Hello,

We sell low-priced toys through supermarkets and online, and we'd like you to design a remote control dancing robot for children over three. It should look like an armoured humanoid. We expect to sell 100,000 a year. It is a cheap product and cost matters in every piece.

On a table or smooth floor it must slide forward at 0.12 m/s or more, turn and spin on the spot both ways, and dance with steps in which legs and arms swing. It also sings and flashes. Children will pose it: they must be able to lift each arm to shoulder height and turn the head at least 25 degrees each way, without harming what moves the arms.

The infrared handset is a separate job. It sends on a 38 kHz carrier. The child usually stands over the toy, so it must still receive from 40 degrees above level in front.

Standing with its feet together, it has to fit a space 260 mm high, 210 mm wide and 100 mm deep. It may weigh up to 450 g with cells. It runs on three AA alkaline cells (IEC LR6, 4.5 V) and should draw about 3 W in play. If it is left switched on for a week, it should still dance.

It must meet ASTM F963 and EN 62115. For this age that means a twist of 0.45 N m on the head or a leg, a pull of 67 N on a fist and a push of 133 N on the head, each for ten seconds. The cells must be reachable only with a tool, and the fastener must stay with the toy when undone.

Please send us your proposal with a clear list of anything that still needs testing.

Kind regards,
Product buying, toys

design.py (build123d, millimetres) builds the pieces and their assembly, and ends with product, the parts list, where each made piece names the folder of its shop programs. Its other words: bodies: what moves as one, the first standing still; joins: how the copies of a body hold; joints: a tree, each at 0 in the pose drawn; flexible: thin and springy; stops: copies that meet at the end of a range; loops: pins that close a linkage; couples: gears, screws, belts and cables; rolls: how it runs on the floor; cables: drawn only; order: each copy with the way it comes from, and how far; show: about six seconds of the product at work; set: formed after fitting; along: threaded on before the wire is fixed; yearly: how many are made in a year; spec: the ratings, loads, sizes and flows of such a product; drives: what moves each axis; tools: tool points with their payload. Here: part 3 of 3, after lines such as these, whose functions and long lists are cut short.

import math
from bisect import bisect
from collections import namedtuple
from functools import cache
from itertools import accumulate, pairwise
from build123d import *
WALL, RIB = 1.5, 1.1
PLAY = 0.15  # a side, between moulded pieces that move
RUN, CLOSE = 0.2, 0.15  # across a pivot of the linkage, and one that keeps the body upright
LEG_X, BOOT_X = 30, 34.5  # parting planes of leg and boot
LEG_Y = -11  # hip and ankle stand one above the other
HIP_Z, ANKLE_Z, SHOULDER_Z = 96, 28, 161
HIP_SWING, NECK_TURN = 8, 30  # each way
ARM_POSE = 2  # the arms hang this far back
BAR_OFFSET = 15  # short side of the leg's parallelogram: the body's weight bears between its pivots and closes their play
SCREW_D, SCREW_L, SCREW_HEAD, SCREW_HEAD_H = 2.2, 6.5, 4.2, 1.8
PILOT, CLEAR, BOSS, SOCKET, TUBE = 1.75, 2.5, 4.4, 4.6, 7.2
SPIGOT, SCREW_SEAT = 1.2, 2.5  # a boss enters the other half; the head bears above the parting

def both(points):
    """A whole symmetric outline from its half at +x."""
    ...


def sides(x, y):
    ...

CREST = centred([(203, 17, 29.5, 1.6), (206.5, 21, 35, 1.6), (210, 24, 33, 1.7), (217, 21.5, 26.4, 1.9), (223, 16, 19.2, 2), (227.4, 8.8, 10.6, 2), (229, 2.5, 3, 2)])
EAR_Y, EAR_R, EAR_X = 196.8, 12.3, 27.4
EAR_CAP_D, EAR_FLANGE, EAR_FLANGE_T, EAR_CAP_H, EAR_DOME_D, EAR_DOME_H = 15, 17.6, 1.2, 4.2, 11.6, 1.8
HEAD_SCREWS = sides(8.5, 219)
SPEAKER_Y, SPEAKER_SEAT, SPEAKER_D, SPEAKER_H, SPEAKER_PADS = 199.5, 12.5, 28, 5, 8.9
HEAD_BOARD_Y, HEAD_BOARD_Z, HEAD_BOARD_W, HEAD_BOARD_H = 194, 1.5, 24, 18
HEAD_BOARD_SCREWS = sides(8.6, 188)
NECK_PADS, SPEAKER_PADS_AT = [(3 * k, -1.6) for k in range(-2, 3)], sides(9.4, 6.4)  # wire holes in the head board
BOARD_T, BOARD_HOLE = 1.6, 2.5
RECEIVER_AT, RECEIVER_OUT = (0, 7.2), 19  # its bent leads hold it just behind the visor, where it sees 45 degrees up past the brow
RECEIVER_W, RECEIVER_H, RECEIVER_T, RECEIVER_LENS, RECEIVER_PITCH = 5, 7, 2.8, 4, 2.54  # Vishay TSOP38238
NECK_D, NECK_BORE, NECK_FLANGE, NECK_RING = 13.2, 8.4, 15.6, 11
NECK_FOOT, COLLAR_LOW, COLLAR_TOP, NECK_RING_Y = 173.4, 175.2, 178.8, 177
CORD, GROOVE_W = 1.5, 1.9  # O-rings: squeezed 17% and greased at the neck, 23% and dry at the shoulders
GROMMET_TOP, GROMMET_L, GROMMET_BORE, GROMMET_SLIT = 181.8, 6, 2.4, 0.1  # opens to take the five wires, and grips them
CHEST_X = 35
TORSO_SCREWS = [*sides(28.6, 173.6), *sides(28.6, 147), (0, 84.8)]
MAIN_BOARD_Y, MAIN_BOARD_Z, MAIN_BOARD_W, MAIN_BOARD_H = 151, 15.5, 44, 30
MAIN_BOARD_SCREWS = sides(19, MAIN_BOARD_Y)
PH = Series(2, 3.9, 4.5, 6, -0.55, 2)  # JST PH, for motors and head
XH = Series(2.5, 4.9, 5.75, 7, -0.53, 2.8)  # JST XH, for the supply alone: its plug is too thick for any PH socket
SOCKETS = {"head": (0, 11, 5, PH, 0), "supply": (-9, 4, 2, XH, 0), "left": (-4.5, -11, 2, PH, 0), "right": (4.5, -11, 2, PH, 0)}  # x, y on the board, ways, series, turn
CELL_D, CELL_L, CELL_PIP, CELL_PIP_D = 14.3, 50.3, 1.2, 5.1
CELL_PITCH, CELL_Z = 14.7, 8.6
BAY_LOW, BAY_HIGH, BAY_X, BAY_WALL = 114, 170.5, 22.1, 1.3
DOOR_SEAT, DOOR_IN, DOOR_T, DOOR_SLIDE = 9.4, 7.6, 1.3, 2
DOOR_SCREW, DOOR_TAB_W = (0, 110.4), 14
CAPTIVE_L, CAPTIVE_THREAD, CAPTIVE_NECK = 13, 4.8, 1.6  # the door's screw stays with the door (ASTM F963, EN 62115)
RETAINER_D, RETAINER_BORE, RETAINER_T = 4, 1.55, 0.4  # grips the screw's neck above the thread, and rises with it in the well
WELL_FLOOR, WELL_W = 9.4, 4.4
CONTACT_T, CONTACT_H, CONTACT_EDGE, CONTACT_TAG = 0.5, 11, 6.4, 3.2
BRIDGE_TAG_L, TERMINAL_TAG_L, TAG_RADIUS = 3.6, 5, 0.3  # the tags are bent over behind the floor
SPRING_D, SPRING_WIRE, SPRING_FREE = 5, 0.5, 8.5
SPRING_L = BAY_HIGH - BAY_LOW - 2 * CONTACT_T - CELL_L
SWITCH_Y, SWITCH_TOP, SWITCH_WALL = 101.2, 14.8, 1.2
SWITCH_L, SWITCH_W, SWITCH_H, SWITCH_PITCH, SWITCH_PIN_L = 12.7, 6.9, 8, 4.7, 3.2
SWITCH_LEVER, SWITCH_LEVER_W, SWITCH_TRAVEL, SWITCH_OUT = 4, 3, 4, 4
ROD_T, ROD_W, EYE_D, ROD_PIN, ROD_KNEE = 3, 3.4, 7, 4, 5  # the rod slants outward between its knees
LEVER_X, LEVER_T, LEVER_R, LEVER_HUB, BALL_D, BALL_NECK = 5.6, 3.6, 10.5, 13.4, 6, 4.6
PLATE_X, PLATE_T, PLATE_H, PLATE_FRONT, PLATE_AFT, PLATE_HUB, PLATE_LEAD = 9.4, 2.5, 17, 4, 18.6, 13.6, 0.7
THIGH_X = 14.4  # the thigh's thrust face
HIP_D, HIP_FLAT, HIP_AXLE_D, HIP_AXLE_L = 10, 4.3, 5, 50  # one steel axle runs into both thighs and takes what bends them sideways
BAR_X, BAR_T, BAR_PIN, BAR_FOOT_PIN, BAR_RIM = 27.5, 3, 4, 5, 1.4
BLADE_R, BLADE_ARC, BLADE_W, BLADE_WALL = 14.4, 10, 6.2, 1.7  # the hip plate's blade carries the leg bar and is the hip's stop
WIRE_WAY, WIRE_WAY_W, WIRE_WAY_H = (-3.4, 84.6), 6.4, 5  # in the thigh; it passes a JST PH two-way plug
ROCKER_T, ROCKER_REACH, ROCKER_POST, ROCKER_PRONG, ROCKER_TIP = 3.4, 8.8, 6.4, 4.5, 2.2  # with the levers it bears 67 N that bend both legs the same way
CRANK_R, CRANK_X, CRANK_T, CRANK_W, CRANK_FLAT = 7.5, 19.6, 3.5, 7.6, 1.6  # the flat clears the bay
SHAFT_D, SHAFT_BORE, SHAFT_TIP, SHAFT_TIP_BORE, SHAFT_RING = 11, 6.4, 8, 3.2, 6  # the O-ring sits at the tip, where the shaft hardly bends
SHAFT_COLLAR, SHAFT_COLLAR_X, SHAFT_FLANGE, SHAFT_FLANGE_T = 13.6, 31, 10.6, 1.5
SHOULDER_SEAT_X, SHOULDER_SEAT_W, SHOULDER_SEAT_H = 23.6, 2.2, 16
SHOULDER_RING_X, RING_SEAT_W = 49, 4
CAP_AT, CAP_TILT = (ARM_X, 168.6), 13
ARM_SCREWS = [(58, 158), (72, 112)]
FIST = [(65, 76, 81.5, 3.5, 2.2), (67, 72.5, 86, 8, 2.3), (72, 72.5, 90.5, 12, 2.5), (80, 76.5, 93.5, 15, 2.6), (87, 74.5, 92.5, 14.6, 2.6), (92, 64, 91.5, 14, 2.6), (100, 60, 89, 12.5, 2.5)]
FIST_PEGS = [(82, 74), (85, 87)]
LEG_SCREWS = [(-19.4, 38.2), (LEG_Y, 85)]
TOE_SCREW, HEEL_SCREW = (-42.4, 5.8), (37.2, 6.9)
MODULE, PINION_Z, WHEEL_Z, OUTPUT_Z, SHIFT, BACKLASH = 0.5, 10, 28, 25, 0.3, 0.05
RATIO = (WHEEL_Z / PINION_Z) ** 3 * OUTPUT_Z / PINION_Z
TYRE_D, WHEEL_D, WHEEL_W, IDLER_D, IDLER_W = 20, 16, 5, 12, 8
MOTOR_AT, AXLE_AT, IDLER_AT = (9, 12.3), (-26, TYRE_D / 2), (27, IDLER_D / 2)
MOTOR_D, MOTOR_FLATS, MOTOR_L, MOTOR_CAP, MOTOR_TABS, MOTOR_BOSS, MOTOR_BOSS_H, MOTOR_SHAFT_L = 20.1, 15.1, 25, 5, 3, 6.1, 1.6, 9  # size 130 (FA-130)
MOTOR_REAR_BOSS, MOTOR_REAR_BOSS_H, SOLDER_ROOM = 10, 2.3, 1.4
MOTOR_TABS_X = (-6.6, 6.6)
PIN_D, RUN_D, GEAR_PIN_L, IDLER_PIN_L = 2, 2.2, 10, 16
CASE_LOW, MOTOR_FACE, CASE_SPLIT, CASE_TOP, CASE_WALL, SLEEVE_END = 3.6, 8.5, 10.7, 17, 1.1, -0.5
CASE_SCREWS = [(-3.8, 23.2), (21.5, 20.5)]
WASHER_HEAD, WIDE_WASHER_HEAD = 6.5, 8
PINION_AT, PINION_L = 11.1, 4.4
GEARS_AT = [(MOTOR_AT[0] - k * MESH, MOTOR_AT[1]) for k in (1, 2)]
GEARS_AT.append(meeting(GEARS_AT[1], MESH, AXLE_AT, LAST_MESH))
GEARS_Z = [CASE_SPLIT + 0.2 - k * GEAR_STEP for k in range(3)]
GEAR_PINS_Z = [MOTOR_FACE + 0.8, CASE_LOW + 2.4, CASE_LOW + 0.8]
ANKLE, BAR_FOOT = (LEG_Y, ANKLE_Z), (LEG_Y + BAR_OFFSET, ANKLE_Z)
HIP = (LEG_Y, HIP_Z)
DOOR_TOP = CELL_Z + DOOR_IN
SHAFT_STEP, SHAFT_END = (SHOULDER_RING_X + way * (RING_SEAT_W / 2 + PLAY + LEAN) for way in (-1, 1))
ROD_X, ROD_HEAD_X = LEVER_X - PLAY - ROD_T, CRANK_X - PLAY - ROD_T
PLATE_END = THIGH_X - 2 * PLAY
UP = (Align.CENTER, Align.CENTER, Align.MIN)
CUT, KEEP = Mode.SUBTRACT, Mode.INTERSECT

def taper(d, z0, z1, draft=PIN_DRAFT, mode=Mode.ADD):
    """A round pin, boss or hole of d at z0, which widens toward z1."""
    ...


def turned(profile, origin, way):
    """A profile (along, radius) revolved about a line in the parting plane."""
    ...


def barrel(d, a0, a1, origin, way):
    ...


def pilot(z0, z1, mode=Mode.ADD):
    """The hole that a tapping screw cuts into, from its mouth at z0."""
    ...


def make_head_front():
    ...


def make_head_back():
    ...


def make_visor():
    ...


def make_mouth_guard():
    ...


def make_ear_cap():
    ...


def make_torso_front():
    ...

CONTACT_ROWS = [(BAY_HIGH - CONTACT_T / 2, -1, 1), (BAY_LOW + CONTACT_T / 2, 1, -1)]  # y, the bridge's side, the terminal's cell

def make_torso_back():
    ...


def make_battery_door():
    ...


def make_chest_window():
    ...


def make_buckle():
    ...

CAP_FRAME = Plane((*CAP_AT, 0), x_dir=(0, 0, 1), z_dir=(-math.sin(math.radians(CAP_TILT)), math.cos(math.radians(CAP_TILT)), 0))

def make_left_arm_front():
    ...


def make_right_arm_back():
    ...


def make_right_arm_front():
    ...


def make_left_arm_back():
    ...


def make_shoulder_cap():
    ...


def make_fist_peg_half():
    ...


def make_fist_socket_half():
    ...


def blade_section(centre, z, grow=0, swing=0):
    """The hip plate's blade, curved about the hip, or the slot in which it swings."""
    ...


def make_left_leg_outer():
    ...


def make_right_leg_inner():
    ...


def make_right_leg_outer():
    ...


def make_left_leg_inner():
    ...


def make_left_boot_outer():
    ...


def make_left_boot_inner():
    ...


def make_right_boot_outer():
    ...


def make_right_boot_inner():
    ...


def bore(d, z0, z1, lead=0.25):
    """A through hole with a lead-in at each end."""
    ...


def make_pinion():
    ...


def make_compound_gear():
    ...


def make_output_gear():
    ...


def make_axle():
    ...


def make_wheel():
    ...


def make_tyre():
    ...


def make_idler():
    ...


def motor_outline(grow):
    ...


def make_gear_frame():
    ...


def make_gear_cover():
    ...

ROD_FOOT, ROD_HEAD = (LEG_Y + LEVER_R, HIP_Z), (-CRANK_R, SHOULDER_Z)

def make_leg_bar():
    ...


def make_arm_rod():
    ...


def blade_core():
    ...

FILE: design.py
def make_hip_plate():
    hub, shoulder = PLATE_END - PLATE_X, BAR_X - PLAY - PLATE_X
    with BuildPart() as plate:
        with BuildSketch():
            with Locations(((PLATE_AFT - PLATE_FRONT) / 2, 0)):
                RectangleRounded(PLATE_AFT + PLATE_FRONT, PLATE_H, 1)
        extrude(amount=PLATE_T)
        chamfer(plate.edges().group_by(Axis.Z)[-1], PLATE_LEAD / 2)
        taper(PLATE_HUB - 0.15, hub, 0)
        with BuildSketch(Plane.XY.offset(PLATE_T)):  # a web ties the blade to the hub
            SlotCenterPoint((BLADE_R / 2, 0), (BLADE_R - 1, 0), BLADE_W)
        extrude(amount=hub - PLATE_T - 0.7, taper=2)
        extrude(blade_section((0, 0), PLATE_T), shoulder - PLATE_T, taper=0.6)
        with Locations((BAR_OFFSET, 0)):
            taper(BAR_PIN, shoulder, shoulder + BAR_T + 3 * PLAY, draft=-0.5)
            chamfer(plate.edges().sort_by(Axis.Z)[-1], 0.4)
        add(blade_core(), mode=CUT)
        bore(HIP_D + CLOSE - 0.04, 0, hub, 0.4)
    return plate.part


def make_hip_lever():
    neck, flare = BALL_NECK / 2, ROCKER_T / 2 + 0.6
    with BuildPart() as lever:
        with BuildSketch():
            Circle(LEVER_HUB / 2)
            SlotCenterPoint((LEVER_R / 2, 0), (LEVER_R, 0), ROD_PIN + 2)
        extrude(amount=LEVER_T)
        with BuildSketch():
            half = [(1.2 - LEVER_R, neck - 0.2), (flare - LEVER_R, neck), (2 - LEVER_HUB / 2, neck + 2.4)]
            Polygon(*[(x, -y) for x, y in half], *reversed(half), align=None)
        extrude(amount=LEVER_T)
        with BuildPart():
            with Locations((-LEVER_R, 0, LEVER_T / 2)):
                Sphere(BALL_D / 2)
                Box(BALL_D + 1, BALL_D + 1, LEVER_T, mode=KEEP)
        with Locations((LEVER_R, 0)):
            taper(ROD_PIN, 0, ROD_X - PLAY - LEVER_X, draft=0)
            chamfer(lever.edges().sort_by(Axis.Z)[0], 0.3)
            pilot(ROD_X - PLAY - LEVER_X, LEVER_T, CUT)
        with BuildSketch():
            Circle(HIP_D / 2 - 0.01)
            Rectangle(2 * HIP_D, 2 * HIP_FLAT + 0.08, mode=KEEP)
        extrude(amount=LEVER_T, mode=CUT)
    return lever.part


def make_rocker():
    gap, root = BALL_D + RUN, LEVER_X - 0.7
    with BuildPart() as rocker:
        with BuildSketch() as plan:
            half = [(root, gap / 2 + ROCKER_PRONG), (ROCKER_REACH, gap / 2 + ROCKER_TIP)]
            Polygon(*both([*[(x, -y) for x, y in half], *reversed(half)]), align=None)
            fillet(plan.vertices(), 1)
            with Locations(*sides(ROCKER_REACH, 0)):
                RectangleRounded(2 * (ROCKER_REACH - root), gap, 0.8, mode=CUT)
        extrude(amount=ROCKER_T)
        bore(ROCKER_POST + RUN, 0, ROCKER_T, 0.3)
    return rocker.part


CRANK_AXIS, CRANK_PIN_AXIS = ((0, 0, 0), (1, 0, 0)), ((0, -CRANK_R, 0), (1, 0, 0))


def make_arm_crank():
    r, tip, collar, flange = SHAFT_D / 2, SHAFT_TIP / 2, SHAFT_COLLAR / 2, SHAFT_FLANGE / 2
    low, high, end, pin = SHOULDER_RING_X - GROOVE_W / 2, SHOULDER_RING_X + GROOVE_W / 2, SHAFT_END + SHAFT_FLANGE_T, ROD_HEAD_X - PLAY
    with BuildPart() as crank:
        add(turned([(CRANK_X + 0.5, 0), (CRANK_X + 0.5, r), (SHAFT_COLLAR_X, r), (SHAFT_COLLAR_X, collar), (SHAFT_COLLAR_X + SHAFT_FLANGE_T, collar), (SHAFT_COLLAR_X + SHAFT_FLANGE_T, r),
                    (SHAFT_STEP, r), (SHAFT_STEP, tip), (low, tip), (low, SHAFT_RING / 2), (high, SHAFT_RING / 2), (high, tip), (SHAFT_END, tip),
                    (SHAFT_END, flange), (end - 0.5, flange), (end, flange - 0.5), (end, 0)], *CRANK_AXIS))
        with BuildSketch(Plane.YZ.offset(CRANK_X)):
            SlotCenterPoint((-CRANK_R / 2, 0), (0, 0), CRANK_W)
        extrude(amount=CRANK_T)
        add(turned([(pin, 0), (pin, ROD_PIN / 2 - 0.3), (pin + 0.3, ROD_PIN / 2), (CRANK_X, ROD_PIN / 2), (CRANK_X, 0)], *CRANK_PIN_AXIS))
        with Locations((SHOULDER_SEAT_X + PLAY, -CRANK_FLAT)):
            Box(SHAFT_D, SHAFT_D, 2 * SHAFT_D, align=(Align.MAX, Align.MIN, Align.CENTER), mode=CUT)
        add(crank_cores(), mode=CUT)
    return crank.part


def crank_cores():
    """The shaft's hollow and the pilot in the pin, both from the inboard end."""
    r, tip, start, step = SHAFT_BORE / 2, SHAFT_TIP_BORE / 2, ROD_HEAD_X - 7, SHAFT_STEP - 2.6
    return [turned([(start, 0), (start, r + 0.15), (step, r - 0.2), (step, tip), (SHAFT_END, tip - 0.1), (SHAFT_END, 0)], *CRANK_AXIS),
            barrel(PILOT, start, CRANK_X + CRANK_T, *CRANK_PIN_AXIS)]


# ---------------------------------------------------------------- electrics


def contact_outline(half, long):
    """A plate with a tag that passes the bay's floor."""
    return both([(CONTACT_TAG / 2, -long), (CONTACT_TAG / 2, 0), (half, 0), (half, CONTACT_H)])


def bridge_outline():
    return contact_outline(CELL_PITCH / 2 + CONTACT_EDGE, BRIDGE_TAG_L)


def terminal_outline():
    return contact_outline(CONTACT_EDGE, TERMINAL_TAG_L)


CONTACT_CORNER, CONTACT_HOLE, TAG_HOLE = 0.3, 2, 1
BRIDGE_HOLE_AT, TAG_HOLE_AT = (0, CONTACT_H / 2), (0, 1.6 - TERMINAL_TAG_L)
TAG_BEND, TAG_ARC = BAY_WALL + 0.02 - TAG_RADIUS, math.pi / 2 * (TAG_RADIUS + CONTACT_T / 2)


def contact_blank(points, hole, at):
    with BuildPart() as blank:
        with BuildSketch() as plan:
            Polygon(*points, align=None)
            fillet(plan.vertices(), CONTACT_CORNER)
            with Locations(at):
                Circle(hole / 2, mode=CUT)
        extrude(plan.sketch, CONTACT_T)
    return blank.part


def bent_over(blank):
    fold = Axis((0, -TAG_BEND, CONTACT_T + TAG_RADIUS), (-1, 0, 0))
    tag = Pos(0, TAG_ARC) * blank.split(Plane.XZ.offset(TAG_BEND + TAG_ARC), Keep.TOP)
    with BuildPart() as plate:
        add(blank.split(Plane.XZ.offset(TAG_BEND), Keep.BOTTOM))
        with BuildSketch(Plane.XZ.offset(TAG_BEND)) as section:
            Rectangle(CONTACT_TAG, CONTACT_T, align=(Align.CENTER, Align.MIN))
        revolve(section.sketch, fold, 90)
        add(tag.rotate(fold, 90))
    return plate.part


def make_bridge_contact():
    return bent_over(contact_blank(bridge_outline(), CONTACT_HOLE, BRIDGE_HOLE_AT))


def make_terminal_contact():
    return bent_over(contact_blank(terminal_outline(), TAG_HOLE, TAG_HOLE_AT))


def make_cell_spring():
    """The room that the coil takes as fitted"""
    with BuildPart() as spring:
        Cylinder(SPRING_D / 2, SPRING_L, align=UP)
        Cylinder(SPRING_D / 2 - SPRING_WIRE, SPRING_L, align=UP, mode=CUT)
    return spring.part


BOARD_CORNER = 2


def bare_board(wide, high, holes, y):
    with BuildSketch() as plan:
        RectangleRounded(wide, high, BOARD_CORNER)
        with Locations(*[(a, b - y) for a, b in holes]):
            Circle(BOARD_HOLE / 2, mode=CUT)
    extrude(plan.sketch, BOARD_T)


def socket_pins(ways, series):
    return [((k - (ways - 1) / 2) * series.pitch, 0) for k in range(ways)]


def make_main_board():
    with BuildPart() as board:
        bare_board(MAIN_BOARD_W, MAIN_BOARD_H, MAIN_BOARD_SCREWS, MAIN_BOARD_Y)
    return board.part


def make_head_board():
    with BuildPart() as board:
        bare_board(HEAD_BOARD_W, HEAD_BOARD_H, HEAD_BOARD_SCREWS, HEAD_BOARD_Y)
    return board.part


# ---------------------------------------------------------------- bought parts


def make_screw(head=SCREW_HEAD, long=SCREW_L, thread=None):
    r = SCREW_D / 2
    with BuildPart() as screw:
        with BuildSketch(Plane.XZ):
            shank = [(r, thread - long), (CAPTIVE_NECK / 2, thread - long), (CAPTIVE_NECK / 2, 0)] if thread else [(r, 0)]
            washer = [(head / 2, 0), (head / 2, 0.5), (SCREW_HEAD / 2, 0.5)] if head > SCREW_HEAD else [(head / 2, 0)]
            Polygon((0, -long), (0.2, -long), (r, 0.8 * SCREW_D - long), *shank, *washer, (SCREW_HEAD / 2, 1.05), (1.4, SCREW_HEAD_H), (0, SCREW_HEAD_H), align=None)
        revolve(axis=Axis.Z)
        with Locations((0, 0, SCREW_HEAD_H)):  # cross recess
            Box(2.2, 0.5, 2, mode=CUT)
            Box(0.5, 2.2, 2, mode=CUT)
    return screw.part


def make_washer_screw():
    return make_screw(WASHER_HEAD)


def make_rocker_screw():
    return make_screw(WIDE_WASHER_HEAD)


def make_door_screw():
    return make_screw(long=CAPTIVE_L, thread=CAPTIVE_THREAD)


def make_retainer():
    with BuildPart() as washer:
        taper(RETAINER_D, 0, RETAINER_T, draft=0)
        taper(RETAINER_BORE, 0, RETAINER_T, draft=0, mode=CUT)
    return washer.part


def make_pin(long, d=PIN_D):
    with BuildPart() as pin:
        Cylinder(d / 2, long, align=UP)
        chamfer(pin.edges().filter_by(GeomType.CIRCLE), d / 10)
    return pin.part


def make_o_ring(inside):
    with BuildPart() as ring:
        Torus((inside + CORD) / 2, CORD / 2)
    return ring.part


def make_grommet():
    with BuildPart() as grommet:
        taper(NECK_BORE + 0.2, -GROMMET_L, 0, draft=0)
        taper(NECK_BORE + 2, 0, 1, draft=0)
        bore(GROMMET_BORE, -GROMMET_L, 1, 0.6)
        Box(GROMMET_SLIT, NECK_BORE, 3 * GROMMET_L, align=(Align.CENTER, Align.MIN, Align.CENTER), mode=CUT)
    return grommet.part


def make_cell():
    with BuildPart() as cell:
        Cylinder(CELL_D / 2, CELL_L - CELL_PIP, align=UP)
        chamfer(cell.edges().filter_by(GeomType.CIRCLE), 0.4)
        Cylinder(CELL_PIP_D / 2, CELL_L, align=UP)
    return cell.part


def make_motor():
    with BuildPart() as motor:
        extrude(motor_outline(0), MOTOR_CAP - MOTOR_L)
        fillet(motor.faces().sort_by(Axis.Z)[-1].edges(), 0.9)
        extrude(motor_outline(-0.5), -MOTOR_L)  # plastic end cap
        taper(MOTOR_BOSS, 0, MOTOR_BOSS_H, draft=0)
        taper(MOTOR_REAR_BOSS, -MOTOR_L - MOTOR_REAR_BOSS_H, -MOTOR_L, draft=0)
        taper(PIN_D + 0.04, -MOTOR_BOSS_H - 1, MOTOR_BOSS_H, draft=0, mode=CUT)
        with Locations(*[(x, 0, -MOTOR_L - MOTOR_TABS) for x in MOTOR_TABS_X]):
            Box(0.4, 2, MOTOR_TABS, align=UP)  # terminals
    return motor.part


def make_motor_shaft():
    with BuildPart() as shaft:
        taper(PIN_D, -MOTOR_BOSS_H - 0.9, MOTOR_SHAFT_L, draft=0)
        chamfer(shaft.edges().sort_by(Axis.Z)[-1], 0.2)
    return shaft.part


def make_speaker():
    r = SPEAKER_D / 2
    with BuildPart() as speaker:
        with BuildSketch(Plane.XZ):  # magnet cup, pressed basket and gasket
            Polygon((0, -SPEAKER_H), (6.75, -SPEAKER_H), (6.75, -3.1), (r - 2.6, -3.1), (r - 2.3, -1.1), (r, -1.1), (r, 0), (r - 2, 0), (r - 2, -0.6), (r - 2.8, -0.6), (r - 3, -2.6), (0, -2.6), align=None)
        revolve(axis=Axis.Z)
        with Locations((0, -SPEAKER_PADS, -3.4)):
            Box(5, 3.6, 0.6)  # solder pads
    return speaker.part


def make_speaker_cone():
    r = SPEAKER_D / 2 - 2.05
    with BuildPart() as cone:
        with BuildSketch(Plane.XZ):
            line = [(0, -0.8), (3, -1.1), (4.9, -2), (r - 1, -0.6), (r, -0.6)]
            Polygon(*line, *[(x, z + 0.25) for x, z in reversed(line)], align=None)
        revolve(axis=Axis.Z)
    return cone.part


def make_receiver():
    hang = 1  # from the bend of its leads to its body
    with BuildPart() as receiver:
        with Locations((0, -hang, RECEIVER_OUT - 0.8)):
            Box(RECEIVER_W, RECEIVER_H, RECEIVER_T, align=(Align.CENTER, Align.MAX, Align.MIN))
            with Locations((0, RECEIVER_W / 2 - RECEIVER_H, RECEIVER_T)):
                Sphere(RECEIVER_LENS / 2)
        with GridLocations(RECEIVER_PITCH, 1, 3, 1):
            Box(0.5, 0.4, RECEIVER_OUT, align=UP)
            with Locations((0, 0, RECEIVER_OUT)):
                Box(0.5, hang + 0.5, 0.4, align=(Align.CENTER, Align.MAX, Align.MAX))
    return receiver.part


def make_switch():
    with BuildPart() as switch:
        Box(SWITCH_L, SWITCH_W, SWITCH_H, align=UP)
        with Locations((0, 0, SWITCH_H - 1)):
            Box(SWITCH_LEVER + SWITCH_TRAVEL + 0.1, SWITCH_LEVER_W + 0.2, 2, align=UP, mode=CUT)
        with GridLocations(SWITCH_PITCH, 1, 3, 1):
            Box(1.2, 0.4, 2 * SWITCH_PIN_L)  # terminals
    return switch.part


def make_switch_lever():
    with BuildPart() as lever:
        with Locations((-SWITCH_TRAVEL / 2, 0, SWITCH_H - 0.95)):
            Box(SWITCH_LEVER, SWITCH_LEVER_W, SWITCH_OUT + 0.95, align=UP)
    return lever.part


def plug_body(ways, series, grow, mode):
    floor, walls = 1.4, 1.1  # of the socket
    high = series.high + series.plug_out - floor
    with Locations((0, series.off, floor)):
        Box((ways - 1) * series.pitch + series.ends - walls + grow, series.wide - walls + grow, high, align=UP, mode=mode)
        with Locations((0, series.wide / 2 - 0.35)):  # its key
            Box(1.2 + grow, 0.6, high, align=UP, mode=mode)


def make_socket(ways, series):
    with BuildPart() as socket:
        with Locations((0, series.off)):
            Box((ways - 1) * series.pitch + series.ends, series.wide, series.high, align=UP)
        plug_body(ways, series, -0.03, CUT)
    return socket.part


def make_plug(ways, series):
    with BuildPart() as plug:
        plug_body(ways, series, 0, Mode.ADD)
    return plug.part


# ---------------------------------------------------------------- where things stand

FRONT = Plane.XZ.location
REAR = Plane((0, 0, 0), x_dir=(-1, 0, 0), z_dir=(0, 1, 0)).location
ARM = Pos(0, 0, SHOULDER_Z) * Rot(ARM_POSE, 0, 0) * Pos(0, 0, -SHOULDER_Z)
HANDS = (1, -1)  # left, right


def facing(way, x):
    """The frame of a leg or boot half whose outside looks toward +x or -x."""
    return Plane((x, 0, 0), x_dir=(0, way, 0), z_dir=(way, 0, 0)).location


def outward(hand, x):
    """The frame of a piece on the hip axis: x aft, z away from the middle."""
    return Plane((hand * x, LEG_Y, HIP_Z), x_dir=(0, 1, 0), z_dir=(hand, 0, 0)).location


def along_rod(hand):
    """The frame of an arm rod: y from foot to head, z away from the middle."""
    up, away = Vector(0, *ROD_HEAD) - Vector(0, *ROD_FOOT), Vector(hand, 0, 0)
    return Plane((hand * ROD_X, *ROD_FOOT), x_dir=up.cross(away), z_dir=away).location


def drive(hand, spot=(0, 0), z=0, turn=0):
    return facing(1, hand * BOOT_X) * Pos(*spot, z) * Rot(0, 0, turn)


def from_side(way, x, spot, z):
    return facing(way, x) * Pos(way * spot[0], spot[1], z)


def in_bay(x, y, side):
    """The frame of a contact whose face looks along the bay."""
    return REAR * Plane((x, y - side * CONTACT_T / 2, BAY_WALL), x_dir=(-side, 0, 0), z_dir=(0, side, 0)).location


def meshed(a, count_a, turn_a, b, count_b):
    """How the gear at b is turned so that its teeth lie in the gaps of the one at a."""
    way = math.degrees(math.atan2(b[1] - a[1], b[0] - a[0]))
    return way + 180 - (180 - count_a * (way - turn_a)) / count_b


TRAIN = [(MOTOR_AT, PINION_Z), *[(spot, WHEEL_Z) for spot in GEARS_AT], (AXLE_AT, OUTPUT_Z)]
TURNS = [0]
for (driver, _), (driven, count) in pairwise(TRAIN):
    TURNS.append(meshed(driver, PINION_Z, TURNS[-1], driven, count))

MAIN_BOARD = REAR * Pos(0, MAIN_BOARD_Y, -MAIN_BOARD_Z - BOARD_T)
HEAD_BOARD = FRONT * Pos(0, HEAD_BOARD_Y, HEAD_BOARD_Z)
SOCKET_AT = {name: MAIN_BOARD * Pos(x, y, BOARD_T) * Rot(0, 0, turn) for name, (x, y, _, _, turn) in SOCKETS.items()}
SWITCH_AT = REAR * Pos(0, SWITCH_Y, SWITCH_TOP - SWITCH_H)
CELL_ENDS = [(-1, BAY_LOW + CONTACT_T, 1), (0, BAY_HIGH - CONTACT_T, -1), (1, BAY_LOW + CONTACT_T, 1)]  # cell, the foot of its spring, the way to its plus pole
CELLS_AT = [REAR * Pos(k * CELL_PITCH, y, CELL_Z) * Rot(-90 * way, 0, 0) for k, y, way in CELL_ENDS]
ROCKER_Z = LEVER_R - LEG_Y - ROCKER_T / 2

if __name__ == "__main__":
    screw, washer_screw, cell, spring = make_screw(), make_washer_screw(), make_cell(), make_cell_spring()
    ear_cap, cap, peg_fist, socket_fist = make_ear_cap(), make_shoulder_cap(), make_fist_peg_half(), make_fist_socket_half()
    frame, cover, motor, shaft = make_gear_frame(), make_gear_cover(), make_motor(), make_motor_shaft()
    pinion, gear, output, axle, wheel, tyre, idler = make_pinion(), make_compound_gear(), make_output_gear(), make_axle(), make_wheel(), make_tyre(), make_idler()
    gear_pin, idler_pin, shoulder_ring = make_pin(GEAR_PIN_L), make_pin(IDLER_PIN_L), make_o_ring(SHAFT_RING)
    bar, plate, lever, rod, crank = make_leg_bar(), make_hip_plate(), make_hip_lever(), make_arm_rod(), make_arm_crank()
    bridge, terminal, socket, plug = make_bridge_contact(), make_terminal_contact(), make_socket(2, PH), make_plug(2, PH)
    assembly = Compound(children=[
        FRONT * make_torso_front(),  # Torso front-1
        REAR * make_torso_back(),  # Torso back-1
        FRONT * make_chest_window(),  # Chest window-1
        FRONT * make_buckle(),  # Buckle-1
        REAR * make_battery_door(),  # Battery door-1
        FRONT * make_head_front(),  # Head front-1
        REAR * make_head_back(),  # Head back-1
        FRONT * make_visor(),  # Visor-1
        FRONT * make_mouth_guard(),  # Mouth guard-1
        *[facing(h, h * (EAR_X - WALL - 0.35 - EAR_FLANGE_T)) * Pos(0, EAR_Y) * ear_cap for h in HANDS],  # Ear cap
        ARM * FRONT * make_left_arm_front(),  # Left arm front-1
        ARM * REAR * make_left_arm_back(),  # Left arm back-1
        ARM * FRONT * make_right_arm_front(),  # Right arm front-1
        ARM * REAR * make_right_arm_back(),  # Right arm back-1
        *[ARM * side * CAP_FRAME.location * cap for side in (FRONT, REAR)],  # Shoulder cap
        *[ARM * side * peg_fist for side in (FRONT, REAR)],  # Fist peg half
        *[ARM * side * socket_fist for side in (REAR, FRONT)],  # Fist socket half
        facing(1, LEG_X) * make_left_leg_outer(),  # Left leg outer-1
        facing(-1, LEG_X) * make_left_leg_inner(),  # Left leg inner-1
        facing(-1, -LEG_X) * make_right_leg_outer(),  # Right leg outer-1
        facing(1, -LEG_X) * make_right_leg_inner(),  # Right leg inner-1
        facing(1, BOOT_X) * make_left_boot_outer(),  # Left boot outer-1
        facing(-1, BOOT_X) * make_left_boot_inner(),  # Left boot inner-1
        facing(-1, -BOOT_X) * make_right_boot_outer(),  # Right boot outer-1
        facing(1, -BOOT_X) * make_right_boot_inner(),  # Right boot inner-1
        *[drive(h) * frame for h in HANDS],  # Gear frame
        *[drive(h) * cover for h in HANDS],  # Gear cover
        *[drive(h, MOTOR_AT, MOTOR_FACE) * motor for h in HANDS],  # Motor
        *[drive(h, MOTOR_AT, MOTOR_FACE) * shaft for h in HANDS],  # Motor shaft
        *[drive(h, MOTOR_AT, PINION_AT) * pinion for h in HANDS],  # Pinion
        *[drive(h, *place) * gear for h in HANDS for place in zip(GEARS_AT, GEARS_Z, TURNS[1:])],  # Compound gear
        *[drive(h, *place) * gear_pin for h in HANDS for place in zip(GEARS_AT, GEAR_PINS_Z)],  # Gear pin
        *[drive(h, AXLE_AT, GEARS_Z[-1], TURNS[-1]) * output for h in HANDS],  # Output gear
        *[drive(h, AXLE_AT, -WHEEL_W / 2) * axle for h in HANDS],  # Axle
        *[drive(h, AXLE_AT) * wheel for h in HANDS],  # Wheel
        *[drive(h, AXLE_AT) * tyre for h in HANDS],  # Tyre
        *[drive(h, IDLER_AT) * idler for h in HANDS],  # Idler
        *[drive(h, IDLER_AT, -IDLER_PIN_L / 2) * idler_pin for h in HANDS],  # Idler pin
        *[from_side(1, h * (BAR_X + BAR_T / 2), BAR_FOOT, -BAR_T / 2) * bar for h in HANDS],  # Leg bar
        *[outward(h, PLATE_X) * plate for h in HANDS],  # Hip plate
        *[outward(h, LEVER_X) * lever for h in HANDS],  # Hip lever
        facing(1, -HIP_AXLE_L / 2) * Pos(*HIP) * make_pin(HIP_AXLE_L, HIP_AXLE_D),  # Hip axle-1
        FRONT * Pos(0, HIP_Z, ROCKER_Z) * make_rocker(),  # Rocker-1
        *[along_rod(h) * rod for h in HANDS],  # Arm rod
        *[Pos(0, 0, SHOULDER_Z) * Rot(0, 90 - 90 * h, 0) * crank for h in HANDS],  # Arm crank
        *[facing(h, h * SHOULDER_RING_X) * Pos(0, SHOULDER_Z) * shoulder_ring for h in HANDS],  # Shoulder ring
        Pos(0, 0, NECK_RING_Y) * make_o_ring(NECK_RING),  # Neck ring-1
        Pos(0, 0, GROMMET_TOP) * make_grommet(),  # Neck grommet-1
        MAIN_BOARD * make_main_board(),  # Main board-1
        HEAD_BOARD * make_head_board(),  # Head board-1
        HEAD_BOARD * Pos(*RECEIVER_AT, BOARD_T) * make_receiver(),  # Receiver-1
        *[SOCKET_AT[name] * socket for name in ("left", "right")],  # Two-way socket
        *[SOCKET_AT[name] * plug for name in ("left", "right")],  # Two-way plug
        SOCKET_AT["supply"] * make_socket(2, XH),  # Supply socket-1
        SOCKET_AT["supply"] * make_plug(2, XH),  # Supply plug-1
        SOCKET_AT["head"] * make_socket(5, PH),  # Five-way socket-1
        SOCKET_AT["head"] * make_plug(5, PH),  # Five-way plug-1
        REAR * Pos(0, SPEAKER_Y, SPEAKER_SEAT) * make_speaker(),  # Speaker-1
        REAR * Pos(0, SPEAKER_Y, SPEAKER_SEAT) * make_speaker_cone(),  # Speaker cone-1
        SWITCH_AT * make_switch(),  # Switch-1
        SWITCH_AT * make_switch_lever(),  # Switch lever-1
        *[in_bay(side * CELL_PITCH / 2, y, side) * bridge for y, side, _ in CONTACT_ROWS],  # Bridge contact
        *[in_bay(k * CELL_PITCH, y, side) * terminal for y, side, k in CONTACT_ROWS],  # Terminal contact

        *[place * spring for place in CELLS_AT],  # Cell spring
        *[place * Pos(0, 0, SPRING_L) * cell for place in CELLS_AT],  # Cell
        *[REAR * Pos(*spot, SCREW_SEAT) * screw for spot in TORSO_SCREWS],  # Torso screw
        *[REAR * Pos(*spot, SCREW_SEAT) * screw for spot in HEAD_SCREWS],  # Head screw
        *[ARM * REAR * Pos(-h * x, y, SCREW_SEAT) * screw for h in HANDS for x, y in ARM_SCREWS],  # Arm screw
        *[from_side(-h, h * LEG_X, spot, SCREW_SEAT) * screw for h in HANDS for spot in LEG_SCREWS],  # Leg screw
        *[from_side(way * h, h * BOOT_X, spot, SCREW_SEAT) * screw for h in HANDS for way, spot in ((-1, TOE_SCREW), (1, HEEL_SCREW))],  # Boot screw
        *[drive(h, spot, CASE_SPLIT + CASE_WALL) * screw for h in HANDS for spot in CASE_SCREWS],  # Gear case screw
        *[REAR * Pos(*spot, -MAIN_BOARD_Z) * screw for spot in MAIN_BOARD_SCREWS],  # Board screw
        *[REAR * Pos(*spot, -HEAD_BOARD_Z) * screw for spot in HEAD_BOARD_SCREWS],  # Board screw
        REAR * Pos(*DOOR_SCREW, DOOR_TOP + DOOR_T) * make_door_screw(),  # Door screw-1
        REAR * Pos(*DOOR_SCREW, WELL_FLOOR) * make_retainer(),  # Screw retainer-1
        *[from_side(h, h * (BAR_X + BAR_T + PLAY), BAR_FOOT, 0) * washer_screw for h in HANDS],  # Washer screw
        *[from_side(-h, h * (x - PLAY), eye, 0) * washer_screw for x, eye in ((ROD_X, ROD_FOOT), (ROD_HEAD_X, ROD_HEAD)) for h in HANDS],  # Washer screw
        REAR * Pos(0, HIP_Z, PLAY - ROCKER_Z) * make_rocker_screw(),  # Rocker screw-1
    ])

# ---------------------------------------------------------------- product

WHITE, GREY, PALE, RED, LIME = "#f2f2f4 plastic", "#8c8d92 plastic", "#cfd0d3 plastic", "#d5202a plastic", "#b4dc1e translucent plastic"
NATURAL = "#ece8dc plastic"
X, Y, Z = [1, 0, 0], [0, 1, 0], [0, 0, 1]
SIDES = [("left", "Left", 1, 1), ("right", "Right", -1, 2)]  # the side, its name, its way along x, the number of its copies
MOTOR = "small brushed DC motor 130, 6 V, 12500 rpm, knurled shaft"
SPEAKER = "small loudspeaker 28 x 5, 8 ohm, 0.5 W"
SWITCH = "slide switch SPDT, 12.7 x 6.9, 4 mm travel, lever 4, 3 A"
MOTOR_RATED, MOTOR_PEAK, MOTOR_RPM, EFFICIENCY = 0.0007, 0.0011, 7500, 0.65  # N m at 0.25 A and at the driver's 0.36 A limit; loaded speed at 4.5 V; four spur stages
TWIST, PULL, PUSH = 0.45, 67, 133  # N m and N: what a toy for children over three must bear (ASTM F963)
SPRUNG = ["Terminal contact-2", "Bridge contact-1", "Bridge contact-2"]  # each carries a cell spring
WIRE, SUPPLY_WIRE = 0.8, 1.1  # 30 and 26 AWG


def made(material, finish, *names):
    return {name: {"folder": name.lower().replace(" ", "_"), "material": material, "finish": finish} for name in names}


def copies(name, *numbers):
    return [f"{name}-{n}" for n in numbers]


def at(frame, *point):
    return [round(v, 2) for v in (frame * Pos(*point)).position]


def along(way, sign):
    return [sign * v for v in way]


def put(what, way=None, travel=30):
    return {"put": [what] if isinstance(what, str) else what, **({"from": way, "travel": travel} if way else {})}


def group(name, *steps):
    return {"group": name, "steps": list(steps)}


def hinge(name, on, moves, point, axis=X, **more):
    return {"name": name, "type": "hinge", "on": on, "moves": moves, "at": list(point), "axis": axis, **more}


def wire(colour, *through, d=WIRE):
    return {"d": d, "finish": f"{colour} plastic", "through": [list(p) for p in through]}


def special_screw(name, grams, long=SCREW_L, thread=SCREW_L):
    return {"bought": name, "material": "steel", "finish": "zinc steel", "grams": grams,
            "threads": [{"male": True, "d": SCREW_D, "pitch": -0.8, "from": [0, 0, thread - long], "to": [0, 0, -long]}]}


def plug_pin(name, pin):
    _, _, ways, series, _ = SOCKETS[name]
    return at(SOCKET_AT[name], socket_pins(ways, series)[pin][0], series.off, series.high + series.plug_out)


board_sockets, board_plugs = ([*copies(f"Two-way {half}", 1, 2), f"Supply {half}-1", f"Five-way {half}-1"] for half in ("socket", "plug"))
bodies = {"torso": [], "rocker": ["Rocker-1"], "switch lever": ["Switch lever-1"],
          "head": ["Head front-1", "Head back-1", "Visor-1", "Mouth guard-1", "Head board-1", "Receiver-1", "Speaker-1", "Speaker cone-1", "Neck ring-1", "Neck grommet-1",
                   *copies("Ear cap", 1, 2), *copies("Head screw", 1, 2), *copies("Board screw", 3, 4)]}
joins = [["Chest window-1", "Torso front-1", "glue"], ["Buckle-1", "Torso front-1", "glue"], ["Visor-1", "Head front-1", "glue"], ["Mouth guard-1", "Head front-1", "glue"],
         ["Speaker-1", "Head back-1", "glue"], ["Receiver-1", "Head board-1", "solder"], ["Screw retainer-1", "Door screw-1", "press"], ["Switch-1", "Torso back-1", "glue"], ["Neck grommet-1", "Head front-1", "clamp"],
         *[[contact_copy, "Torso back-1", "stake"] for contact_copy in copies("Bridge contact", 1, 2) + copies("Terminal contact", 1, 2)],
         *[[f"Cell spring-{n}", under, "solder"] for n, under in enumerate(SPRUNG, 1)],
         *[[socket_copy, "Main board-1", "solder"] for socket_copy in board_sockets],
         *[[plug_copy, socket_copy, "press"] for plug_copy, socket_copy in zip(board_plugs, board_sockets)]]  # the plugs hold by their contacts and a detent
joints = [hinge("neck", "torso", "head", (0, 0, NECK_RING_Y), Z, range=[-NECK_TURN, NECK_TURN], holds_by=["Neck ring-1", "Torso front-1"]),
          hinge("rocker", "torso", "rocker", (0, LEG_Y - LEVER_R, HIP_Z), Y),
          {"name": "switch", "type": "slide", "on": "torso", "moves": "switch lever", "at": at(SWITCH_AT, 0, 0, SWITCH_H), "axis": X, "range": [-SWITCH_TRAVEL, 0], "holds_by": ["Switch lever-1", "Switch-1"]}]
stops = [{"joint": "neck", "at": way * NECK_TURN, "between": ["Head front-1", "Torso front-1"]} for way in HANDS]
loops, couples, drives, limbs_built, arms_closed, cables = [], [], [], [], [], []

for side, Side, h, n in SIDES:
    gears, two = [3 * n - 2, 3 * n - 1, 3 * n], [2 * n - 1, 2 * n]
    leg, boot, arm = f"{side} leg", f"{side} boot", f"{side} arm"
    out, inward = along(X, h), along(X, -h)
    bodies |= {leg: [f"{Side} leg outer-1", f"{Side} leg inner-1", f"Hip lever-{n}", f"Washer screw-{n + 2}", *copies("Leg screw", *two)],
               boot: [f"{Side} boot outer-1", f"{Side} boot inner-1", f"Gear frame-{n}", f"Gear cover-{n}", f"Motor-{n}", f"Idler pin-{n}", f"Washer screw-{n}",
                      *copies("Gear pin", *gears), *copies("Boot screw", *two), *copies("Gear case screw", *two)],
               f"{side} bar": [f"Leg bar-{n}"], f"{side} rod": [f"Arm rod-{n}"], f"{side} crank": [f"Arm crank-{n}", f"Shoulder ring-{n}", f"Washer screw-{n + 4}"],
               arm: [f"{Side} arm front-1", f"{Side} arm back-1", f"Shoulder cap-{n}", f"Fist peg half-{n}", f"Fist socket half-{n}", *copies("Arm screw", *two)],
               f"{side} wheel": [f"Wheel-{n}", f"Tyre-{n}", f"Axle-{n}", f"Output gear-{n}"], f"{side} idler": [f"Idler-{n}"], f"{side} rotor": [f"Motor shaft-{n}", f"Pinion-{n}"],
               **{f"{side} gear {k}": [f"Compound gear-{g}"] for k, g in enumerate(gears, 1)}}
    joins += [[f"Pinion-{n}", f"Motor shaft-{n}", "press"], [f"Output gear-{n}", f"Axle-{n}", "press"], [f"Wheel-{n}", f"Axle-{n}", "press"], [f"Tyre-{n}", f"Wheel-{n}", "press"],
              [f"Hip lever-{n}", f"{Side} leg inner-1", "glue"], [f"Shoulder cap-{n}", f"{Side} arm front-1", "glue"], [f"Fist peg half-{n}", f"Fist socket half-{n}", "glue"]]
    joints += [hinge(f"{side} hip", "torso", leg, (h * THIGH_X, *HIP), **({"range": [-HIP_SWING, HIP_SWING], "holds_by": "load"} if h > 0 else {})),  # the wheels set the stride, and their gears' drag holds it
               hinge(f"{side} ankle", leg, boot, (h * BOOT_X, *ANKLE)),
               hinge(f"{side} bar", "torso", f"{side} bar", (h * (BAR_X + BAR_T / 2), BAR_FOOT[0], HIP_Z)),
               hinge(f"{side} rod", leg, f"{side} rod", (h * (ROD_X + ROD_T / 2), *ROD_FOOT)),
               hinge(f"{side} crank", "torso", f"{side} crank", (h * CHEST_X, 0, SHOULDER_Z)),
               hinge(f"{side} shoulder", f"{side} crank", arm, (h * SHOULDER_RING_X, 0, SHOULDER_Z), holds_by=[f"Shoulder ring-{n}", f"{Side} arm front-1"]),
               hinge(f"{side} wheel", boot, f"{side} wheel", at(drive(h, AXLE_AT))),
               hinge(f"{side} idler", boot, f"{side} idler", at(drive(h, IDLER_AT))),
               hinge(f"{side} rotor", boot, f"{side} rotor", at(drive(h, MOTOR_AT, MOTOR_FACE))),
               *[hinge(f"{side} gear {k}", boot, f"{side} gear {k}", at(drive(h, spot, z))) for k, (spot, z) in enumerate(zip(GEARS_AT, GEARS_Z), 1)]]
    loops += [{"between": [f"{side} bar", boot], "at": [h * (BAR_X + BAR_T / 2), *BAR_FOOT], "axis": X},
              {"between": [f"{side} rod", f"{side} crank"], "at": [h * (ROD_HEAD_X + ROD_T / 2), *ROD_HEAD], "axis": X},
              {"between": ["rocker", leg], "type": "slot", "along": [h * LEVER_R, LEVER_X + LEVER_T / 2, 0], "at": [h * (LEVER_X + LEVER_T / 2), LEG_Y - LEVER_R, HIP_Z], "axis": Y}]
    train = [(f"{side} rotor", f"Pinion-{n}"), *[(f"{side} gear {k}", f"Compound gear-{g}") for k, g in enumerate(gears, 1)], (f"{side} wheel", f"Output gear-{n}")]
    couples += [{"follows": fast, "drive": slow, "ratio": -count / PINION_Z, "between": [small, large]}
                for ((fast, small), (slow, large)), (_, count) in zip(pairwise(train), TRAIN[1:])][::-1]
    drives.append({"joint": f"{side} wheel", "by": [f"Motor-{n}", f"Motor shaft-{n}"], "rated": round(MOTOR_RATED * RATIO * EFFICIENCY, 3),
                   "peak": round(MOTOR_PEAK * RATIO * EFFICIENCY, 3), "speed": round(6 * MOTOR_RPM / RATIO)})
    cap_way = [-h * math.sin(math.radians(CAP_TILT)), 0, math.cos(math.radians(CAP_TILT))]
    aft, cap_way = (list(Vector(v).rotate(Axis.X, ARM_POSE)) for v in (Y, cap_way))
    limbs_built += [
        group(f"{side} wheel", put(f"Wheel-{n}"), put(f"Tyre-{n}", X)),
        group(f"{side} axle", put(f"Axle-{n}"), put(f"Output gear-{n}", X)),
        group(f"{side} drive", put([f"Motor-{n}", f"Motor shaft-{n}"]), put(f"Gear frame-{n}", X), put(f"Pinion-{n}", X),
              put(copies("Gear pin", *gears), X), put(f"@{side} axle", X),
              *[put(f"Compound gear-{g}", X) for g in reversed(gears)], put(f"Gear cover-{n}", X), put(copies("Gear case screw", *two), X), put(f"@{side} wheel", along(X, -1), 40)),
        group(boot, put(f"{Side} boot inner-1"), put(f"Leg bar-{n}", out), put(f"Washer screw-{n}", out), put(f"Idler pin-{n}", out), put(f"Idler-{n}", out),
              put(f"@{side} drive", out, 45), put(f"{Side} boot outer-1", out, 45), put(f"Boot screw-{two[0]}", inward), put(f"Boot screw-{two[1]}", out)),
        group(f"{side} crank", put(f"Arm crank-{n}"), put(f"Shoulder ring-{n}", out), put(f"Arm rod-{n}", inward), put(f"Washer screw-{n + 4}", inward)),
        group(leg, put(f"{Side} leg inner-1"), put(f"Hip plate-{n}", inward), put(f"Hip lever-{n}", inward), put(f"@{boot}", out, 50), put(f"{Side} leg outer-1", out, 50),
              put(copies("Leg screw", *two), inward), put(f"@{side} crank", inward, 60), put(f"Washer screw-{n + 2}", inward)),
        group(f"{side} arm front", put(f"{Side} arm front-1"), put(f"Shoulder cap-{n}", cap_way)),
        group(f"{side} fist", put(f"Fist socket half-{n}"), put(f"Fist peg half-{n}", along(aft, -h)))]
    arms_closed += [put(f"@{side} arm front", along(aft, -1), 50), put(f"@{side} fist", aft, 40), put(f"{Side} arm back-1", aft, 40), put(copies("Arm screw", *two), aft)]
    for k, (tab, colour) in enumerate(zip(MOTOR_TABS_X, ("red", "black"))):  # over the motor, round the leg bar, through the thigh's window and up the pelvis
        x, y, s, tabs = h * BOOT_X, MOTOR_AT[0] + tab, k - 0.5, MOTOR_FACE - MOTOR_L - MOTOR_TABS / 2
        end = plug_pin(side, k)
        cables.append(wire(colour, (boot, [x + tabs, y, MOTOR_AT[1] + 1], Z), (boot, [x + tabs + 1.2, y - 4.5 * k, 19.4], [0.5, -0.7 * k, 1]),
                           (boot, [x + tabs + 6, y - 10 * k, 21.4], [1, -0.4 * k, 0.1]), (boot, [x - h - 4.2, 3.2 + s * 1.2, 22.4], [1, 0, 0.2]),
                           (boot, [x - h, 3.2 + s * 1.2, 27], Z), (leg, [h * 33.4, -2 + s * 1.4, 38], [0, -0.8, 1]), (leg, [h * 29, -10.4 + s * 1.4, 46], [-h, -0.3, 0.9]),
                           (leg, [h * 24.4, -8 + s * 1.4, 61], Z), (leg, [h * 24.4, WIRE_WAY[0] + s * 1.4, 78], Z), (leg, [h * 18, WIRE_WAY[0] + s * 1.4, WIRE_WAY[1] + 0.6], inward),
                           ("torso", [h * 9, WIRE_WAY[0] + s * 1.4, WIRE_WAY[1] + 1.2], inward), ("torso", [h * (2.6 + s * 1.2), -6.2, 92], [-h * 0.2, 0, 1]),
                           ("torso", [h * (1.4 + s * 1.2), -6.4, 102], Z), ("torso", [h * (4 + s * 1.4), -12, 118], Z),
                           ("torso", [end[0], -3.6, end[2] - 5], Z), ("torso", end, along(Y, -1))))
bodies["left leg"].append("Hip axle-1")

# Rail: +4.5 V from three AA cells, through the slide switch and a 1.1 A resettable fuse; 0.7 A running, 1 A with both motors blocked.
# Motors: a DRV8833 on the main board, by two wires down each leg. It holds each to 0.36 A (0.8 W), and the controller, which reads
# that current, stops a blocked motor after a second, and puts the driver to sleep after two idle minutes.
# Two transistors guard both boards against reversed cells.
# All leads come with their plugs on: they pass the thigh's window, or lie in the slit grommet. Hot melt holds the motors' leads to their cans.
# The supply's leads have a loop, so that the back can lie beside the robot while they are plugged in.
# Head, by five wires through the neck: supply, ground, the infrared receiver's output, the visor light and the speaker's transistor.
# Speaker: two wires from the head board. The chest lights stand on the main board.
for k, colour in enumerate(("red", "black", "yellow", "green", "blue")):
    start, end, s = plug_pin("head", k), at(HEAD_BOARD, *NECK_PADS[k]), k - 2
    a, b = at(Rot(0, 0, -72 * s), 0, 0.75)[:2]  # its place in the bundle
    cables.append(wire(colour, ("torso", start, Y), ("torso", [start[0] * 0.7, -3.4, start[2] + 4], [s * 0.3, 0.1, 1]),
                       ("torso", [a, b - 1.9, NECK_FOOT - 2], [0, 0.3, 1]), ("head", [a, b, GROMMET_TOP - GROMMET_L], Z), ("head", [a, b, GROMMET_TOP + 1], Z),
                       ("head", [end[0], 2.6, end[2] - 3.6], Z), ("head", end, along(Y, -1))))
for h, pad, colour in zip(HANDS, SPEAKER_PADS_AT, ("red", "blue")):
    cables.append(wire(colour, ("head", at(HEAD_BOARD, *pad), Y), ("head", [h * 7, 4.4, 195.4], [-h * 0.6, 0, -1]), ("head", [h * 1.5, SPEAKER_SEAT - 3.7, SPEAKER_Y - SPEAKER_PADS], Y)))
PLUS_TAG, MINUS_TAG = (at(in_bay(k * CELL_PITCH, y, side), 0.9, -BAY_WALL - CONTACT_T, 2.3) for y, side, k in CONTACT_ROWS)
cables += [wire("red", ("torso", PLUS_TAG, [0, -0.6, -1]), ("torso", [-11, -2, 160], [0.3, 0, -1]), ("torso", [-14, -1.2, 138], [-0.2, 0, -1]), ("torso", [-13, -1.4, 113], [0.3, 0, -1]),
                ("torso", [-6.4, 4.4, 108.6], [1, 0.3, -0.4]), ("torso", at(SWITCH_AT, 0, 0.2, -1.8), [0.5, 0.1, -1]), d=SUPPLY_WIRE),
           wire("red", ("torso", at(SWITCH_AT, -SWITCH_PITCH, 0.2, -1.8), Z), ("torso", [7.6, 3.6, 108.8], [1, -0.4, 0.4]), ("torso", [12, -3, 113], [0.3, -1, 0.6]),
                ("torso", [13, -14, 122], [-0.2, -0.3, 1]), ("torso", [10, -10, 133], [-0.2, 0.8, 1]), ("torso", [10.4, -1.6, 145], Z),
                ("torso", plug_pin("supply", 0), along(Y, -1)), d=SUPPLY_WIRE),
           wire("black", ("torso", MINUS_TAG, [0, -0.6, 1]), ("torso", [18, -5, 123], [0, -1, 1]), ("torso", [14, -17.4, 128], [-1, -0.4, 0]),
                ("torso", [-4, -18, 126], along(X, -1)), ("torso", [-8, -12, 129], [0, 1, 0.4]), ("torso", [-2, -2, 131], [1, 0.1, 0.1]), ("torso", [8, -1.6, 142], Z),
                ("torso", plug_pin("supply", 1), along(Y, -1)), d=SUPPLY_WIRE)]

order = [*limbs_built,
         group("legs", put("@left leg"), put("Hip axle-1", along(X, -1), 40), put("@right leg", along(X, -1), 70)),
         group("head back", put("Head back-1"), put(["Speaker-1", "Speaker cone-1"], along(Y, -1))),
         group("head board", put("Head board-1"), put("Receiver-1", along(Y, -1))),
         group("head", put("Head front-1"), put("Visor-1", along(Y, -1)), put("Mouth guard-1", along(Y, -1)), put("@head board", Y), put(copies("Board screw", 3, 4), Y),
               put(copies("Ear cap", 1, 2), Y), put("Neck grommet-1", Y), put("@head back", Y), put(copies("Head screw", 1, 2), Y), put("Neck ring-1", along(Z, -1))),
         group("board", put("Main board-1"), put(board_sockets, Y)),
         *[group(f"contact {n}", put(under), put(f"Cell spring-{n}", along(Z, way))) for n, (under, (_, _, way)) in enumerate(zip(SPRUNG, CELL_ENDS), 1)],
         group("back", put("Torso back-1"), put(["Switch-1", "Switch lever-1"], along(Y, -1)), put("Terminal contact-1", Y), *[put(f"@contact {n}", Y) for n in (1, 2, 3)]),
         put("Torso front-1"), put(["Chest window-1", "Buckle-1"], along(Y, -1)), put("@board", Y), put(copies("Board screw", 1, 2), Y), put("Rocker-1", Y), put("Rocker screw-1", Y),
         put("@legs", Y, 80), {"put": ["@head"], "path": [[0, 4.2, 0], [0, 0, 30]]},
         put(board_plugs, Y, 50), put("@back", Y, 60), put(copies("Torso screw", 1, 2, 3, 4, 5), Y), *arms_closed, put(copies("Cell", 1, 2, 3), Y),
         put("Screw retainer-1", Y), {"put": ["Battery door-1"], "path": [[0, 0, -DOOR_SLIDE], [0, 30, 0]]}, put("Door screw-1", Y)]

TAPPING = {"bought": f"TAPPING {SCREW_D}x{SCREW_L}"}
product = {
    "name": "Q9 infrared dancing robot",
    "yearly": 100000,
    "pieces": {
        **made("ABS", WHITE, "Torso front", "Torso back", "Battery door", "Head front", "Head back", "Wheel", "Hip lever",
               *[f"{side} {half}" for side in ("Left", "Right") for half in ("arm front", "arm back", "leg outer", "leg inner")]),
        **made("ABS", PALE, *[f"{side} boot {half}" for side in ("Left", "Right") for half in ("outer", "inner")]),
        **made("ABS", GREY, "Fist peg half", "Fist socket half", "Ear cap", "Buckle"),
        **made("ABS", RED, "Mouth guard", "Shoulder cap"),
        **made("PC", LIME, "Visor", "Chest window"),
        **made("acetal (POM)", NATURAL, "Gear frame", "Gear cover", "Pinion", "Compound gear", "Output gear", "Idler", "Leg bar", "Hip plate", "Rocker", "Arm rod", "Arm crank"),
        **made("TPE", "dark grey rubber", "Tyre"),
        **made("cold-heading steel C10C", "zinc steel", "Axle"),
        **{name: {**piece, "set": True} for name, piece in made("steel DC01", "nickel", "Bridge contact", "Terminal contact").items()},
        **made("spring steel", "nickel", "Cell spring"),
        **made("FR4", "green", "Main board", "Head board"),
        **{f"{name} screw": TAPPING for name in ("Torso", "Head", "Arm", "Leg", "Boot", "Gear case", "Board")},
        "Washer screw": special_screw(f"washer-head tapping screw ST{SCREW_D} x {SCREW_L}, washer {WASHER_HEAD}", 0.4),
        "Rocker screw": special_screw(f"washer-head tapping screw ST{SCREW_D} x {SCREW_L}, washer {WIDE_WASHER_HEAD}", 0.45),
        "Door screw": special_screw(f"captive tapping screw ST{SCREW_D} x {CAPTIVE_L}, neck {CAPTIVE_NECK}", 0.4, CAPTIVE_L, CAPTIVE_THREAD),
        "Screw retainer": {"bought": f"nylon retaining washer {RETAINER_BORE} x {RETAINER_D} x {RETAINER_T}", "material": "PA6", "finish": NATURAL, "grams": 0.01, "flexible": True},
        "Gear pin": {"bought": f"ISO2338 {PIN_D}x{GEAR_PIN_L}"},
        "Idler pin": {"bought": f"ISO2338 {PIN_D}x{IDLER_PIN_L}"},
        "Hip axle": {"bought": f"ISO2338 {HIP_AXLE_D}x{HIP_AXLE_L}"},
        "Receiver": {"bought": "infrared receiver TSOP38238, 38 kHz", "material": "epoxy", "finish": "black plastic", "grams": 0.3},
        "Shoulder ring": {"bought": f"ORING {SHAFT_RING}x{CORD}"},
        "Neck ring": {"bought": f"ORING {NECK_RING}x{CORD}"},
        "Neck grommet": {"bought": f"slit rubber strain-relief grommet {NECK_BORE + 0.2:.1f} x {GROMMET_L}, bore {GROMMET_BORE}", "material": "rubber", "finish": "black rubber", "grams": 0.5},
        "Cell": {"bought": "CELL AA", "grams": 23},
        "Motor": {"bought": MOTOR, "material": "steel", "finish": "zinc steel", "grams": 16.6},
        "Motor shaft": {"bought": MOTOR, "material": "steel", "finish": "steel", "grams": 0.3},
        "Speaker": {"bought": SPEAKER, "material": "steel", "finish": "zinc steel", "grams": 5.2},
        "Speaker cone": {"bought": SPEAKER, "material": "PET", "finish": "black plastic", "grams": 0.1, "flexible": True},
        "Switch": {"bought": SWITCH, "material": "steel", "finish": "zinc steel", "grams": 1.5},
        "Switch lever": {"bought": SWITCH, "material": "acetal (POM)", "finish": "black plastic", "grams": 0.3},
        **{f"{name}-way {half}": {"bought": f"JST PH {ways}-way {half}, 2 A", "material": "PA6", "finish": NATURAL, "grams": ways / 20}
           for name, ways in (("Two", 2), ("Five", 5)) for half in ("socket", "plug")},
        **{f"Supply {half}": {"bought": f"JST XH 2-way {half}, 3 A", "material": "PA6", "finish": NATURAL, "grams": 0.2} for half in ("socket", "plug")},
    },
    "bodies": bodies,
    "joins": joins,
    "joints": joints,
    "stops": stops + [{"joint": "left hip", "at": way * HIP_SWING, "between": ["Left leg inner-1", "Hip plate-1"]} for way in HANDS],
    "loops": loops,
    "couples": couples,
    "drives": drives,
    "tools": [{"on": f"Fist peg half-{n}", "at": at(ARM * FRONT, h * FIST[1][1], FIST[3][0], 0), "payload_kg": 0} for _, _, h, n in SIDES],  # the fists are rigid and hold nothing
    "rolls": {"along": along(Y, -1), "wheels": [[f"{side} {joint}", f"{piece}-{n}"] for side, _, _, n in SIDES for joint, piece in (("wheel", "Tyre"), ("idler", "Idler"))]},
    "cables": cables,
    "order": order,
    "show": [{"light": True, "seconds": 0.3},
             {"move": {"roll": 60}, "seconds": 0.8},
             {"move": {"roll": 80, "left hip": HIP_SWING, "neck": 25}, "seconds": 0.7},
             {"move": {"roll": 110, "left hip": -HIP_SWING, "neck": -25}, "seconds": 0.8},
             {"move": {"roll": 130, "left hip": HIP_SWING, "neck": 0, "left shoulder": -90, "right shoulder": -45}, "seconds": 1.1},
             {"move": {"roll": 100, "left hip": -HIP_SWING, "left shoulder": -45, "right shoulder": -90}, "seconds": 1},
             {"move": {"roll": 0, "left hip": 0, "left shoulder": 0, "right shoulder": 0}, "seconds": 1.3}],
    "spec": {"size": [188, 90, 230], "volts": 4.5, "watts": 3,
             "grams": 350,
             "loads": [{"joint": "neck", "newton_metres": TWIST}, {"joint": "left hip", "newton_metres": TWIST},
                       {"on": "Fist peg half-1", "newtons": PULL, "way": along(Z, -1), "at": [FIST_PEGS[1][0], 0, FIST_PEGS[1][1]]},
                       {"on": "Head front-1", "newtons": PUSH, "way": along(Z, -1), "at": [0, 0, CREST[-1][0]]}]},  # each for ten seconds
}
